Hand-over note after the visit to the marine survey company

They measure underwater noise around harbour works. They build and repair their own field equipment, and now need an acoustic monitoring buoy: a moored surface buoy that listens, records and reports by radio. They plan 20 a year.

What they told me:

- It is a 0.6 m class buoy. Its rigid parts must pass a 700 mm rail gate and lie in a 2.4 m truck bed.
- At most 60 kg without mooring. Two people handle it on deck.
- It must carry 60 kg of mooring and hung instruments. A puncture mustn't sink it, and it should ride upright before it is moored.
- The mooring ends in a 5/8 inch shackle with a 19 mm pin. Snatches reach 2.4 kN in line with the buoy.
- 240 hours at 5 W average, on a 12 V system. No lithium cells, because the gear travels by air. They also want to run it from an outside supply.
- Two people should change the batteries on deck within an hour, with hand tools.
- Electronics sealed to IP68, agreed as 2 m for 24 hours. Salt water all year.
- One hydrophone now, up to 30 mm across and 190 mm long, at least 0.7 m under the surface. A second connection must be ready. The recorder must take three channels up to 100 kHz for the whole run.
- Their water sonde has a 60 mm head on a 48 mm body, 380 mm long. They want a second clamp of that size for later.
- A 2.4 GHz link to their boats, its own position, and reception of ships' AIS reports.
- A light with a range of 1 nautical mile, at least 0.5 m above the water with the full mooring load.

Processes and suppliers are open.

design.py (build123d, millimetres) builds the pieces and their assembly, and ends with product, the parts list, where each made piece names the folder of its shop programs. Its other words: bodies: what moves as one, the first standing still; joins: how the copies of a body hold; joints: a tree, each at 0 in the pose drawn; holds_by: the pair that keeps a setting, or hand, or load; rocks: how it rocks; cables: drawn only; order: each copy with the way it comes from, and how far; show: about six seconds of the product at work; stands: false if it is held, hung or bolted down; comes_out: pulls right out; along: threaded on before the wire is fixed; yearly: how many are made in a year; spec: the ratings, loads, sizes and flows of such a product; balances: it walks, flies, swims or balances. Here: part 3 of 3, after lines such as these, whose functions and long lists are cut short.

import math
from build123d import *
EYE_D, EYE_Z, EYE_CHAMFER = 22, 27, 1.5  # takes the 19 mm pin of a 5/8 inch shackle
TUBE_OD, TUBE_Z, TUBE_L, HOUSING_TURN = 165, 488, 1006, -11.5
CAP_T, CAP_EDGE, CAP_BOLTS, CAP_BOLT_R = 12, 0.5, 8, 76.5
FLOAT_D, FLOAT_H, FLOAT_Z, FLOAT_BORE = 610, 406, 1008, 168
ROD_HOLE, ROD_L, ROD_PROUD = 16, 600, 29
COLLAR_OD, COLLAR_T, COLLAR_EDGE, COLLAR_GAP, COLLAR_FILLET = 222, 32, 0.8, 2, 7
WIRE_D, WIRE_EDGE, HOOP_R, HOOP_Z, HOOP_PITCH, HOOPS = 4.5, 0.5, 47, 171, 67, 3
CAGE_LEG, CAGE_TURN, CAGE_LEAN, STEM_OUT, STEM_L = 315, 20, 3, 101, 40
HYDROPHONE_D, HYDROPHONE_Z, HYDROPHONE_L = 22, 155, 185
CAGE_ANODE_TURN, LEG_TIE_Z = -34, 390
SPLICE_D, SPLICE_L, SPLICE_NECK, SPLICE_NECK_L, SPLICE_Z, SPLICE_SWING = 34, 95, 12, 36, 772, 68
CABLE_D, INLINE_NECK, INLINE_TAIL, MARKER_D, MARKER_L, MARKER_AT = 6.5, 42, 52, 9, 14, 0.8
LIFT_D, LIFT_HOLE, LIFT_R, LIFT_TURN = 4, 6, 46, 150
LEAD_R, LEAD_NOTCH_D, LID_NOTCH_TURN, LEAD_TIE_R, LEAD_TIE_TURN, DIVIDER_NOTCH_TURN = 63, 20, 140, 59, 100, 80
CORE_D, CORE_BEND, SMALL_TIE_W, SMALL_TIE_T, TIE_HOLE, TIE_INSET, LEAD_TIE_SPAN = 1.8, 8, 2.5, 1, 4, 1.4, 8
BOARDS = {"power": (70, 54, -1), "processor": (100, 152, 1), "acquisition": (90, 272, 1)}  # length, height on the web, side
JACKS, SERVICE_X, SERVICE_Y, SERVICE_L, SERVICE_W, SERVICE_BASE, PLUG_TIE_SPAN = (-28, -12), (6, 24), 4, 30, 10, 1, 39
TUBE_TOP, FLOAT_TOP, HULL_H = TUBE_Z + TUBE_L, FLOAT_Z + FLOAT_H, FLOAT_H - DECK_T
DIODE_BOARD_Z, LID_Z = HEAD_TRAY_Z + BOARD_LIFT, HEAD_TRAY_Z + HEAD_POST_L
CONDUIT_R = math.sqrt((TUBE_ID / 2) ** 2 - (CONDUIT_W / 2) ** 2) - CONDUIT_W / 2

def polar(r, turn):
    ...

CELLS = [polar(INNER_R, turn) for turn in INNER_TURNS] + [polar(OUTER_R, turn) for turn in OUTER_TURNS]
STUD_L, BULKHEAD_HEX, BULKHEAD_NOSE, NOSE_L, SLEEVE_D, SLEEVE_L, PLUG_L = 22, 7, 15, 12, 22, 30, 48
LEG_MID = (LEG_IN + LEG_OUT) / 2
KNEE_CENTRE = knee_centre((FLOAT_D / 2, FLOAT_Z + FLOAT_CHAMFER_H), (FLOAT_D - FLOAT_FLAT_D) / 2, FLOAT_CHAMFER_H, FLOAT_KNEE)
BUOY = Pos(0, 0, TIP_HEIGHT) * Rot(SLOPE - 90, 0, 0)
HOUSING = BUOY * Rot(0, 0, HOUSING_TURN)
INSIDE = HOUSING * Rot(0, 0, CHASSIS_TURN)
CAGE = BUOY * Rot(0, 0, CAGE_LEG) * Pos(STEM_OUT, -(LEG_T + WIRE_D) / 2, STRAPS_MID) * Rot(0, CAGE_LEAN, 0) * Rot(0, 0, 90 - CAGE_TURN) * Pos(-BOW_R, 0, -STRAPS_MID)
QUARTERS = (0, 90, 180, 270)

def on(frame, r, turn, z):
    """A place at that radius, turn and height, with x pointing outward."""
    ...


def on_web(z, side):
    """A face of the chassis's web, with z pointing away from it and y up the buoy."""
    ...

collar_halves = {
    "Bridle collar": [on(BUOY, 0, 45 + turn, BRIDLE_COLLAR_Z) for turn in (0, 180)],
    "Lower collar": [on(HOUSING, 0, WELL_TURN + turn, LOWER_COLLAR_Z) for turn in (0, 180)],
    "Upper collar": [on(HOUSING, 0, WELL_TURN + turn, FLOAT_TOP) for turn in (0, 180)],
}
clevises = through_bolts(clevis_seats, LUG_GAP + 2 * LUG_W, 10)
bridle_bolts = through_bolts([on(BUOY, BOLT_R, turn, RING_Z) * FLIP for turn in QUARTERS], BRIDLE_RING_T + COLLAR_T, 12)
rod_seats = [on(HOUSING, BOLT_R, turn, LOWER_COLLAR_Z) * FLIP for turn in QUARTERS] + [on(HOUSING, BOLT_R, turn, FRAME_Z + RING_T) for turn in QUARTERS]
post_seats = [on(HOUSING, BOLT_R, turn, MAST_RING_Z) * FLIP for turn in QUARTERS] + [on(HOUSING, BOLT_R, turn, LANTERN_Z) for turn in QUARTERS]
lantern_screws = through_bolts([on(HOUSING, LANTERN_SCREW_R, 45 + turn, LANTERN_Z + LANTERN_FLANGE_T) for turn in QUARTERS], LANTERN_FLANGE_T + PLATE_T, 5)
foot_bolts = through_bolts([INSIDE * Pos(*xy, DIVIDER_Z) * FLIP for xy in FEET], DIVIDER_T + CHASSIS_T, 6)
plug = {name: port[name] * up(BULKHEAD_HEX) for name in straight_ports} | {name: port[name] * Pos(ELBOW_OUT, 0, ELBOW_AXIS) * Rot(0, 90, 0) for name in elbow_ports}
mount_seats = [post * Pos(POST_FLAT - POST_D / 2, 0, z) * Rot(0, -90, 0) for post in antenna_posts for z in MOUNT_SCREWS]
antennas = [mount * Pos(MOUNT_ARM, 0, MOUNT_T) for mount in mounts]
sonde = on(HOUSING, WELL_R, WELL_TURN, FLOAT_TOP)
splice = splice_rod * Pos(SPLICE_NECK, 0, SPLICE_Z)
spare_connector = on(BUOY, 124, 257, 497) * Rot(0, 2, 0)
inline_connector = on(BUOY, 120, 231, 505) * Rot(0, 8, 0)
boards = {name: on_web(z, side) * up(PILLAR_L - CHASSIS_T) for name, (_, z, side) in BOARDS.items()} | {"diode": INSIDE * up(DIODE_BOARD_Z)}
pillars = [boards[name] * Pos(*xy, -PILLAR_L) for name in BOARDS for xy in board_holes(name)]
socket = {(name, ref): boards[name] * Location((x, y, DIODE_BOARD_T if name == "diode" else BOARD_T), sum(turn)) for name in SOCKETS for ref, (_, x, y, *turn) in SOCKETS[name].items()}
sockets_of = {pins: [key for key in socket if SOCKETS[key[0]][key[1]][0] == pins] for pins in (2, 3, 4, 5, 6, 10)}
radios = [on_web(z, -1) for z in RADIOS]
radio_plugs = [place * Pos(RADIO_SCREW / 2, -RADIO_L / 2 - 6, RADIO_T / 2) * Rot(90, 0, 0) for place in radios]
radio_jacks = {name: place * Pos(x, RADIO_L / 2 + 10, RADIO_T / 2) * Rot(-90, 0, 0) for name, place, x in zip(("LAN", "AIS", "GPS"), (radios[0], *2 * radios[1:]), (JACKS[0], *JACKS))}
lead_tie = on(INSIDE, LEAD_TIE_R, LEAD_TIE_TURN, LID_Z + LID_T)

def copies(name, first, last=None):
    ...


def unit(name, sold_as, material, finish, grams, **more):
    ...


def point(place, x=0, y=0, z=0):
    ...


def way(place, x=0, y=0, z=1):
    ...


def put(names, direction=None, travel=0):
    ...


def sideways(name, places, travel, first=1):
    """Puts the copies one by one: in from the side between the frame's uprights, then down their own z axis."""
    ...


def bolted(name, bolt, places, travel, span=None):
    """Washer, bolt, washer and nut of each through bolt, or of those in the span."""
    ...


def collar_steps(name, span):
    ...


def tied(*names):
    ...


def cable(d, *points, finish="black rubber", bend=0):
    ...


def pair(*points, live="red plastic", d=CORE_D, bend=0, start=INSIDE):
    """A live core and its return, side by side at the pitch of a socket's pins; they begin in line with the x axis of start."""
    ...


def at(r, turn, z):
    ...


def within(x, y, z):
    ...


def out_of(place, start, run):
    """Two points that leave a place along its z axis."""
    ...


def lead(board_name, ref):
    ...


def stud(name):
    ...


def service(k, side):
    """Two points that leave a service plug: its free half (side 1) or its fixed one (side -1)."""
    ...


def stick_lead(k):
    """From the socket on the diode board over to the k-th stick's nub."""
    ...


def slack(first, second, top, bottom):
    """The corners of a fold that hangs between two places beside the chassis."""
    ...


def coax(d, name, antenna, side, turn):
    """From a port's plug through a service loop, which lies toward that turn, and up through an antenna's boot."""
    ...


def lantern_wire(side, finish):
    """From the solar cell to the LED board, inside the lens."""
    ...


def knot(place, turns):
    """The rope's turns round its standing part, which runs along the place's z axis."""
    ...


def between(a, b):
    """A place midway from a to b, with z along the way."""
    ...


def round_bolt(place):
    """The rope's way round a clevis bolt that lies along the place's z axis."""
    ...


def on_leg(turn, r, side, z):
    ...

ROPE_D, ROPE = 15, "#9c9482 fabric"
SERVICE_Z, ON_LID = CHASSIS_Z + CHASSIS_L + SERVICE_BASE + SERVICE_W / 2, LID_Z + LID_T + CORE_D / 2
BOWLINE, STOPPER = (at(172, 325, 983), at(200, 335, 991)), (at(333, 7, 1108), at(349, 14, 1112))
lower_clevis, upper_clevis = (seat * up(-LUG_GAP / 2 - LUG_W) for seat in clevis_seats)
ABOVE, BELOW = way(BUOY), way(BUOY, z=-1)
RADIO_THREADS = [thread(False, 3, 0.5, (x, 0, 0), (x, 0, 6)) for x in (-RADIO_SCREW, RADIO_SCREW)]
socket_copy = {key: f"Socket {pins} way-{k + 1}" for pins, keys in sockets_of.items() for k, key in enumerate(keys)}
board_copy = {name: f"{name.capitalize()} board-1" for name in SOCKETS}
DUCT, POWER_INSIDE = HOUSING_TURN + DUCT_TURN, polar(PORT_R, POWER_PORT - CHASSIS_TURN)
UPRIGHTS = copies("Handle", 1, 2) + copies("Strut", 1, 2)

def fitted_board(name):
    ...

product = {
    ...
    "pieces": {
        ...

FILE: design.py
        **unit("Clevis sleeve", "nylon spacer 13 x 10.5 x 25", "PA6", "black plastic", 1.3),
        **unit("LAN radio", "wireless LAN bridge module 2.4 GHz with 100BASE-TX Ethernet port, 5 V 3 W", "aluminium 6061-T6", "blue paint", 110, threads=RADIO_THREADS),
        **unit("AIS receiver", "AIS receiver module with GPS, one jack for each, 5 V 0.7 W", "aluminium 6061-T6", "dark grey paint", 110, threads=RADIO_THREADS),
        **{f"Socket {pins} way": {"bought": f"JST XH header and plug, {pins} way, 3 A", "material": "PA6", "finish": "white plastic", "grams": 0.3 * pins} for pins in sockets_of},
        **unit("Service plug", "latching power connector pair, 2 way, 9 A, on a self-adhesive base", "PA6", "white plastic", 4),
        **unit("Grommet", "rubber grommet 8 x 14", "rubber EPDM", "black rubber", 1),
        **unit("Desiccant", "silica gel sachet 40 g, self-adhesive", "fabric", "white fabric", 40),
    },

    "bodies": {"buoy": ["Tube-1"], "switch plug": ["Switch plug-1"]},
    "joins": [
        # TIG fillet welds
        *[[leg, other, "weld"] for leg in copies("Leg", 1, 4) for other in ("Shank-1", "Bridle ring-1")],
        *[[handle, ring, "weld"] for handle in UPRIGHTS for ring in copies("Ring", 1, 2)],
        *[[hoop, wire, "weld"] for hoop in copies("Cage hoop", 1, HOOPS) for wire in ("Cage bow-1", "Cage stem-1")],
        ["Cage bow-1", "Cage stem-1", "weld"],
        ["Float deck-1", "Float-1", "weld"],  # fused with hot air as it is rolled on
        ["Conduit-1", "Tube-1", "glue"],  # solvent cement
        *[[stud, "Tube-1", "glue"] for stud in copies("Cap stud", 1, CAP_BOLTS)],  # screwed in with epoxy
        ["Cage anode-1", "Cage hoop-3", "clamp"],
        *[[half, "Tube-1", "clamp"] for name in collar_halves for half in copies(name, 1, 2)],
        *[[half, "Sonde-1", "clamp"] for half in copies("Upper collar", 1, 2)],
        *[[seal, cap, "snap"] for seal, cap in zip(copies("Cap seal", 1, 4), 2 * ["Lower cap-1"] + 2 * ["Upper cap-1"])],  # stretched over the spigot into its groove
        *[[dowel, "Tube-1", "press"] for dowel in copies("Dowel", 1, 2)],
        *[[pillar, "Chassis-1", "press"] for pillar in copies("Pillar", 1, len(pillars))],  # self-clinching; their heads, flush in the sheet, are left out
        *[[copy, board_copy[key[0]], "solder"] for key, copy in socket_copy.items()],
        *[[cushion, "Cell tray-1", "glue"] for cushion in copies("Cell cushion", 1, len(CELLS))],
        ["Sponge-1", "Pack lid-1", "glue"], *[[pair, "Chassis-1", "glue"] for pair in copies("Service plug", 1, 2)],
        ["Lower port plate-1", "Lower cap-1", "glue"], ["Upper port plate-1", "Upper cap-1", "glue"], ["Desiccant-1", "Chassis-1", "glue"],
        ["Lantern lens-1", "Lantern base-1", "glue"],  # the lantern comes sealed from its maker
        # A plug's rubber grips the connector, and its locking sleeve is screwed over it
        ["Dummy plug-1", "Bulkhead connector-1", "press"], ["Cable plug-1", "Bulkhead connector-2", "press"], ["Cable plug-2", "Coax bulkhead-1", "press"],
        ["Cable plug-3", "Coax bulkhead-2", "press"], ["Cable plug-4", "Coax bulkhead-3", "press"], ["Cable plug-5", "Elbow connector-1", "press"],
        ["Lashing-1", "Hydrophone-1", "tie"], ["Lashing-1", "Cage hoop-2", "tie"],
        *[[strap, other, "tie"] for strap in copies("Strap", 1, 2) for other in ("Leg-4", "Cage stem-1")],
        ["Leg tie-1", "Leg-2", "tie"], ["Rod tie-1", "Tie rod-4", "tie"], ["Rod tie-1", "Y cable-1", "tie"],
        ["Lead tie-1", "Pack lid-1", "tie"], *[["Plug tie-1", other, "tie"] for other in ("Chassis-1", *copies("Service plug", 1, 2))],
    ],
    # The shorting plug is the on switch: its rubber and its locking sleeve keep it on the connector. In store a blank plug takes its place
    "joints": [{"name": "switch", "type": "slide", "on": "buoy", "moves": "switch plug", "at": point(plug["switch"]), "axis": way(plug["switch"]),
                "range": [0, NOSE_L], "comes_out": True, "holds_by": ["Switch plug-1", "Elbow connector-2"]}],
    "order": [
        {"group": "bridle", "steps": [put("Shank-1"), *[put(f"Leg-{k + 1}", way(on(BUOY, 0, 45 + turn, 0), 1, 0, 0), 40) for k, turn in enumerate(QUARTERS)], put("Bridle ring-1", ABOVE, 30)]},
        {"group": "float", "steps": [put("Float-1"), put("Float deck-1", ABOVE, 20)]},
        {"group": "last hoop", "steps": [put("Cage hoop-3"), {"put": ["Cage anode-1"], "along": "Cage hoop-3"}]},  # its halves are screwed round the welded hoop
        {"group": "cage", "steps": [put("Cage stem-1"), put("Cage hoop-1", way(CAGE), 200), put("Cage hoop-2", way(CAGE), 140), put("@last hoop", way(CAGE), 70), put("Cage bow-1", way(CAGE, z=-1), 220)]},
        {"group": "mast", "steps": [
            put("Ring-1"), put(UPRIGHTS, ABOVE, 30), put("Ring-2", ABOVE, 30), put(copies("Mast post", 1, 2) + copies("Antenna post", 1, 2), ABOVE, 30),
            *sideways("Post washer", post_seats[:4], 10), *sideways("Post lock washer", post_seats[:4], 10), *sideways("Post screw", post_seats[:4], 45),
            put(copies("Antenna mount", 1, 2), ABOVE, 300),
            *[put(f"Mount {name}-{k + 1}", way(place), 50) for k, place in enumerate(mount_seats) for name in ("washer", "screw")],
            put(["Antenna-1", "Antenna boot-1"], ABOVE, 100), put(["AIS GPS antenna-1", "AIS GPS antenna boot-1"], ABOVE, 100),
            {"group": "lantern", "steps": [put("Lantern plate-1"), put(["Lantern base-1", "Lantern board-1", "Lantern LED-1", "Lantern lens-1"], ABOVE, 30), *bolted("Lantern", "screw", lantern_screws, 30)]},
            put("@lantern", ABOVE, 30), put(copies("Post washer", 5, 8), ABOVE, 20), put(copies("Post lock washer", 5, 8), ABOVE, 20), put(copies("Post bolt", 1, 4), ABOVE, 50)]},
        {"group": "lower cap", "steps": [
            put("Lower cap-1"), put("Cap seal-1", ABOVE, 40), put("Cap seal-2", ABOVE, 40), put("Lower port plate-1", BELOW, 10), put("Port seal-1", BELOW, 10), put("Bulkhead connector-1", BELOW, 30),
            put("Cap anode-1", BELOW, 20), put("Anode washer-1", BELOW, 10), put("Anode bolt-1", BELOW, 30)]},
        {"group": "guard", "steps": [put("Guard ring-1"), put("Guard anode-1", ABOVE, 20), put("Anode washer-2", BELOW, 10), put("Anode bolt-2", BELOW, 30)]},
        *[{"group": f"rod {k}", "steps": [put(f"Tie rod-{k}"), put(f"Rod stop nut-{k}", ABOVE, 60)]} for k in range(1, 5)],
        {"group": "pack head", "steps": [fitted_board("diode"), put("Head tray-1"), put("@diode board", ABOVE, 30), put(copies("Tray screw", 1, 3), ABOVE, 30)]},
        {"group": "pack", "steps": [
            put("Pack base-1"), put(copies("Pack rod", 1, 3), ABOVE, 30), put(copies("Base screw", 1, 3), BELOW, 30),
            put("Cell tray-1", ABOVE, 540), put(copies("Cell cushion", 1, len(CELLS)), ABOVE, 540),
            *[put(names, ABOVE, 540) for names in (*copies("Cell stick", 1, 3), copies("Cell stick", 4, len(CELLS)))],
            put("@pack head", ABOVE, 60), put("Pack lid-1", ABOVE, 20), put(copies("Lid screw", 1, 3), ABOVE, 30), put("Sponge-1", ABOVE, 30), *tied("Lead tie-1")]},
        {"group": "electronics", "steps": [
            put("Upper cap-1"), put("Cap seal-3", BELOW, 40), put("Cap seal-4", BELOW, 40), put("Upper port plate-1", ABOVE, 10), put(copies("Plate screw", 1, 2), ABOVE, 20),
            put(copies("Port seal", 2, 8), ABOVE, 10), put(["Bulkhead connector-2", *copies("Coax bulkhead", 1, 3)], ABOVE, 30), put("Relief valve-1", ABOVE, 30),
            put(copies("Elbow connector", 1, 2), ABOVE, 40), put(copies("Elbow washer", 1, 2), BELOW, 30), put(copies("Elbow nut", 1, 2), BELOW, 30),
            put(copies("Standoff", 5, 6), BELOW, 30),
            {"group": "chassis", "steps": [put("Chassis-1"), *[put(f"Pillar-{k + 1}", way(place, z=-1), 15) for k, place in enumerate(pillars)], put(copies("Grommet", 1, 2), way(on_web(0, 1)), 15),
                                           put(copies("Service plug", 1, 2), ABOVE, 20), *tied("Plug tie-1")]},
            put("@chassis", BELOW, 30), put(copies("Standoff screw", 5, 6), BELOW, 90),
            put("Divider-1", BELOW, 20), *bolted("Foot", "bolt", foot_bolts, 20),
            put(["LAN radio-1", "AIS receiver-1"], way(radios[0]), 40), put(copies("Radio screw", 1, 4), way(radios[0], z=-1), 20),
            *[step for k, name in enumerate(BOARDS) for step in (fitted_board(name), put(f"@{name} board", way(boards[name]), 40), put(copies("Board screw", 4 * k + 1, 4 * k + 4), way(boards[name]), 20))],
            put("Desiccant-1", way(on_web(0, 1)), 40)]},
        put("Tube-1"), {"put": ["Conduit-1"], "path": [way(INSIDE, -2, 0, 0), way(INSIDE, z=TUBE_L)]}, put(copies("Cap stud", 1, 8), ABOVE, 20),
        put("Dowel-1", BELOW, 20), put("Dowel-2", ABOVE, 20),
        put("@lower cap", BELOW, 50), put(copies("Cap washer", 1, 8), BELOW, 10), put(copies("Cap bolt", 1, 8), BELOW, 40), put("Dummy plug-1", BELOW, 30),
        put(copies("Standoff", 1, 4), BELOW, 20), put("@guard", BELOW, 90), put(copies("Standoff screw", 1, 4), BELOW, 90),
        *collar_steps("Lower collar", (2, 3)), put("@float", ABOVE, 520), put("Sonde-1", ABOVE, 430), *collar_steps("Upper collar", (4, 5, 6, 7)),
        *[put(f"Clevis sleeve-{k + 1}", way(collar_halves[name][1], 0, 1, 0), 40) for k, name in enumerate(("Lower collar", "Upper collar"))],
        *bolted("Clevis", "bolt", clevises, 30), *[put(f"@rod {k}", ABOVE, ROD_L + 20) for k in range(1, 5)],
        put(copies("Rod washer", 1, 4), BELOW, 110), put(copies("Rod nut", 1, 4), BELOW, 110),
        *collar_steps("Bridle collar", (0, 1)), put("@bridle", BELOW, 230), *bolted("Bridle", "bolt", bridle_bolts, 30),
        put("Pad-1", ABOVE, TUBE_L), put("@pack", ABOVE, TUBE_L), put("@electronics", ABOVE, 460), put(copies("Cap washer", 9, 16), ABOVE, 15),
        put(copies("Cap wave washer", 1, 8), ABOVE, 15), put(copies("Cap nut", 1, 8), ABOVE, 15),
        # The mast goes on with its own leads hanging free and the sonde's laid outside; their plugs then come in between the uprights, the middle one first.
        put("@mast", ABOVE, 160), *sideways("Rod washer", rod_seats[4:], 35, 5), *sideways("Rod nut", rod_seats[4:], 35, 5),
        *[{"put": [f"Cable plug-{k}"], "path": [way(HOUSING, z=NOSE_L + 3), way(HOUSING, *polar(150, turn), 0)]} for k, turn in ((4, 0), (2, 90), (3, 270), (1, 0))],
        put("Cable plug-5", way(plug["hydrophone"]), 80), put("Switch plug-1", way(plug["switch"]), 80),
        put("Y cable-1", way(spare_connector, 1, 0, 0), 60), *tied("Rod tie-1"),
        {"group": "hydrophone", "steps": [put("@cage"), put("Hydrophone-1", way(CAGE), 220), *tied("Lashing-1")]},
        put("@hydrophone", way(on(BUOY, 0, CAGE_LEG, 0), 0.3, -1, 0), 120), *tied("Strap-1", "Strap-2", "Leg tie-1"),
    ],
    # Battery rail: 12 V fresh and 7 V spent, from the twelve sticks through their leads, their diodes and a 3 A fuse, 1.2 A at most.
    # The external power connector feeds the same rail through a diode. The whole supply runs through a latching cut-off and then through the switch plug.
    # The processor ends its recording at 7.3 V and trips the cut-off, which trips by itself at 7.0 V; it stays off until the pack is changed or external power comes.
    # Radio rail: 5 V, 0.75 A, from a converter of its own that the processor switches, to both radios. Logic rail: 5 V, 0.5 A, from the other converter to the
    # processor and acquisition boards. What goes out into the sea has a current limiter: 100 mA for the sonde, 50 mA for the hydrophones. The lantern has its own supply.
    "cables": [
        # Hydrophone: upper cap, float duct, splice, in-line connector, slack stowed along two legs
        cable(CABLE_D, *out_of(plug["hydrophone"], PLUG_L, 10), at(155, 198, 1530), at(151, 228, 1552), at(126, 256, 1578), at(122, 276, 1602), at(153, 293, 1610), at(175, 292, 1566), at(201, 285, 1504),
              at(215, DUCT + 2, 1445), at(214, DUCT, FLOAT_TOP - 20), at(214, DUCT, FLOAT_Z + 25), at(208, DUCT - 1, 990), at(185, 266, 962), at(149, 258, 951), at(112, 259, 936), *out_of(splice, SPLICE_L + SPLICE_NECK_L, 8)[::-1]),
        cable(CABLE_D, *out_of(inline_connector, -INLINE_TAIL, -15), on_leg(225, 112, 10, 380), on_leg(225, 116, 10, 310), on_leg(225, 100, 14, 255), at(55, 222, 236), at(30, 160, 245), at(70, 142, 290),
              on_leg(135, LEG_MID, 8.5, 350), on_leg(135, LEG_MID, 8.5, LEG_TIE_Z), on_leg(135, LEG_MID, 14, 425), at(100, 175, 440), at(100, 196, 405), at(66, 215, 372), at(70, 262, 378),
              *out_of(CAGE, HYDROPHONE_Z + HYDROPHONE_L, 12)[::-1]),
        # Antennas and sonde
        coax(5, "LAN", antennas[0], 0, 180), coax(5, "AIS", antennas[1], 1.6, 285), coax(3, "GPS", antennas[1], -2.6, 160),
        lantern_wire(1, "black plastic"), lantern_wire(-1, "red plastic"),
        cable(CABLE_D, *out_of(plug["sonde"], PLUG_L, 8), at(72, 0, 1600), at(130, 12, 1595), at(178, 28, 1550), *out_of(sonde, COLLAR_T + 32, 20)[::-1]),
        # Supply inside the housing; of the five cores to the processor board only the supply's two are drawn
        *[core for k in range(len(CELLS)) for core in stick_lead(k)],
        # The leads from the pack and from the conduit let the chassis come right out of the tube while they are plugged. Their slack is folded in beside it as it goes down.
        *pair(lead("diode", "J1")[0], within(*polar(LEAD_R, LID_NOTCH_TURN), ON_LID), point(lead_tie, y=20, z=CORE_D / 2), point(lead_tie, y=-21, z=CORE_D / 2),
              within(*polar(LEAD_R, DIVIDER_NOTCH_TURN), 1405), *slack((-6, 62), (-22, 54), 1405, 1160), within(SERVICE_X[0], 42, SERVICE_Z), service(0, 1)[0],
              bend=CORE_BEND, start=socket["diode", "J1"]),
        *pair(stud("power")[0], within(*POWER_INSIDE, 508), within(47, 0, 522), within(52, 0, 531), within(CONDUIT_R, 0, 531), within(CONDUIT_R, 0, 1453), *slack((52, 20), (40, 44), 1453, 1210),
              within(SERVICE_X[1], 36, SERVICE_Z), service(1, 1)[0], bend=CORE_BEND, start=INSIDE * Rot(0, 0, 90)),
        *pair(*service(0, -1), within(6, -42, 1418), within(8, -54, 1390), within(8, -56, 1360), within(8, -57, 1175), within(8, -57, 1145), within(3, -53, 1121), *lead("power", "J1")[::-1]),
        *pair(*service(1, -1), within(23, -42, 1418), within(20, -54, 1390), within(20, -57, 1360), within(20, -58, 1175), within(20, -58, 1145), within(26, -53, 1121), *lead("power", "J2")[::-1]),
        *pair(*stud("switch"), within(-14, 10, 1440), within(-22, -36, 1425), within(-32, -50, 1385), within(-32, -51, 1355), within(-32, -52, 1225), within(-32, -52, 1195), *lead("power", "J3")[::-1], live="yellow plastic"),
        *pair(*lead("power", "J4"), within(-12, -50, 1178), within(-23, -38, 1183.5), within(-23, -17, 1183.5), within(-22, 6, 1183.5), within(-12, 18, 1193), *lead("processor", "J1")[::-1]),
        *pair(*lead("power", "J5"), within(20, -48, 1186), within(19, -35, 1196), *out_of(radio_plugs[0] * Pos(5, 0), 0, 5)[::-1]),
        *pair(*lead("power", "J6"), within(33, -52, 1188), within(30, -48, 1272), within(21, -30, 1305), *out_of(radio_plugs[1] * Pos(5, 0), 0, 5)[::-1]),
        # The cord that lifts the pack out: an endless loop through the lid
        cable(LIFT_D, *[within(*polar(r, LIFT_TURN + turn), LID_Z + z) for r, turn, z in (
            (0, 0, -3), (LIFT_R - 8, 0, -4), (LIFT_R, 0, -1), (LIFT_R, 0, 4), *[(LIFT_R + 7, turn, 6) for turn in range(20, 161, 20)], (LIFT_R, 180, 4), (LIFT_R, 180, -1), (LIFT_R - 8, 180, -4), (0, 0, -3))], finish=ROPE),
        # Signals inside the housing; the first is the Ethernet lead
        cable(3, *lead("processor", "J3"), within(10, 23, 1192), within(-14, 6, 1188), within(-21, -8, 1187), within(-21, -21, 1187), within(-10, -31, 1186), within(4, -30, 1192), *out_of(radio_plugs[0] * Pos(-5, 0), 0, 5)[::-1], finish="grey plastic"),
        cable(3, *lead("processor", "J4"), within(16, 22, 1299), within(2, 4, 1306), within(0, -17, 1306), within(6, -27, 1314), *out_of(radio_plugs[1] * Pos(-5, 0), 0, 5)[::-1], finish="grey plastic"),
        cable(4, *lead("processor", "J2"), within(0, 30, 1307), *lead("acquisition", "J2")[::-1], finish="grey plastic"),
        cable(4, *stud("hydrophone"), within(17, 28, 1438), within(3, 24, 1406), *lead("acquisition", "J1")[::-1], finish="grey plastic"),
        cable(3, *stud("sonde"), within(-30, 4, 1448), within(-28, 26, 1415), within(-28, 26, 1305), *lead("processor", "J5")[::-1], finish="grey plastic"),
        cable(3, *out_of(radio_jacks["LAN"], 0, 6), within(-22, -44, 1315), within(-6, -48, 1395), *stud("LAN")[::-1], finish="brown plastic"),
        cable(3, *out_of(radio_jacks["AIS"], 0, 6), within(-26, -26, 1430), within(-35, -2, 1448), *stud("AIS")[::-1], finish="brown plastic"),
        cable(3, *out_of(radio_jacks["GPS"], 0, 6), within(-10, -26, 1430), within(-4, -8, 1452), *stud("GPS")[::-1], finish="brown plastic"),
        # Handling rope: an eye round each clevis bolt, the two ends knotted together
        cable(ROPE_D, BOWLINE[0], at(172, 313, 972), at(150, 304, 966), *round_bolt(lower_clevis), at(126, 312, 963), at(148, 323, 970), BOWLINE[0], finish=ROPE),
        cable(ROPE_D, *BOWLINE, at(245, 344, 997), at(280, 349, 1012), at(314, 357, 1058), *STOPPER, at(379, 20, 1112), at(403, 28, 1111), at(425, 36, 1110), finish=ROPE),
        cable(ROPE_D, at(170, 309, 1440), at(150, 304, 1454), *round_bolt(upper_clevis * Rot(0, 180, 0)), at(135, 307, 1460), at(170, 309, 1440), finish=ROPE),
        cable(ROPE_D, at(170, 309, 1440), at(240, 328, 1424), at(303, 343, 1425), at(315, 348, 1385), at(317, 354, 1310), at(325, 0, 1240), at(333, 5, 1170), STOPPER[0], finish=ROPE),
        knot(between(*BOWLINE), 2.5), knot(between(*STOPPER), 3),
    ],
    "stands": False, "balances": True,
    "rocks": {"axis": [0, 1, 0], "centre": point(BUOY, z=KNEE_CENTRE[1]), "range": [-30, 30]},
    "show": [{"move": {"switch": NOSE_L}, "seconds": 0.7}, {"move": {"switch": 0}, "seconds": 0.7}, {"light": True, "seconds": 0.6},
             *[{"move": {"rock": angle}, "seconds": 1} for angle in (20, -20, 10, 0)]],
    # The mooring can pull with the float's reserve buoyancy of about 0.74 kN, and with 2.4 kN in a snatch
    "spec": {"grams": 45000, "size": [FLOAT_D, None, None], "volts": 12, "watts": 5, "ip": 68, "run_hours": 240,
             "loads": [{"on": "Shank-1", "newtons": 2400, "way": BELOW, "at": point(BUOY, z=EYE_Z - EYE_D / 2)}]},
}
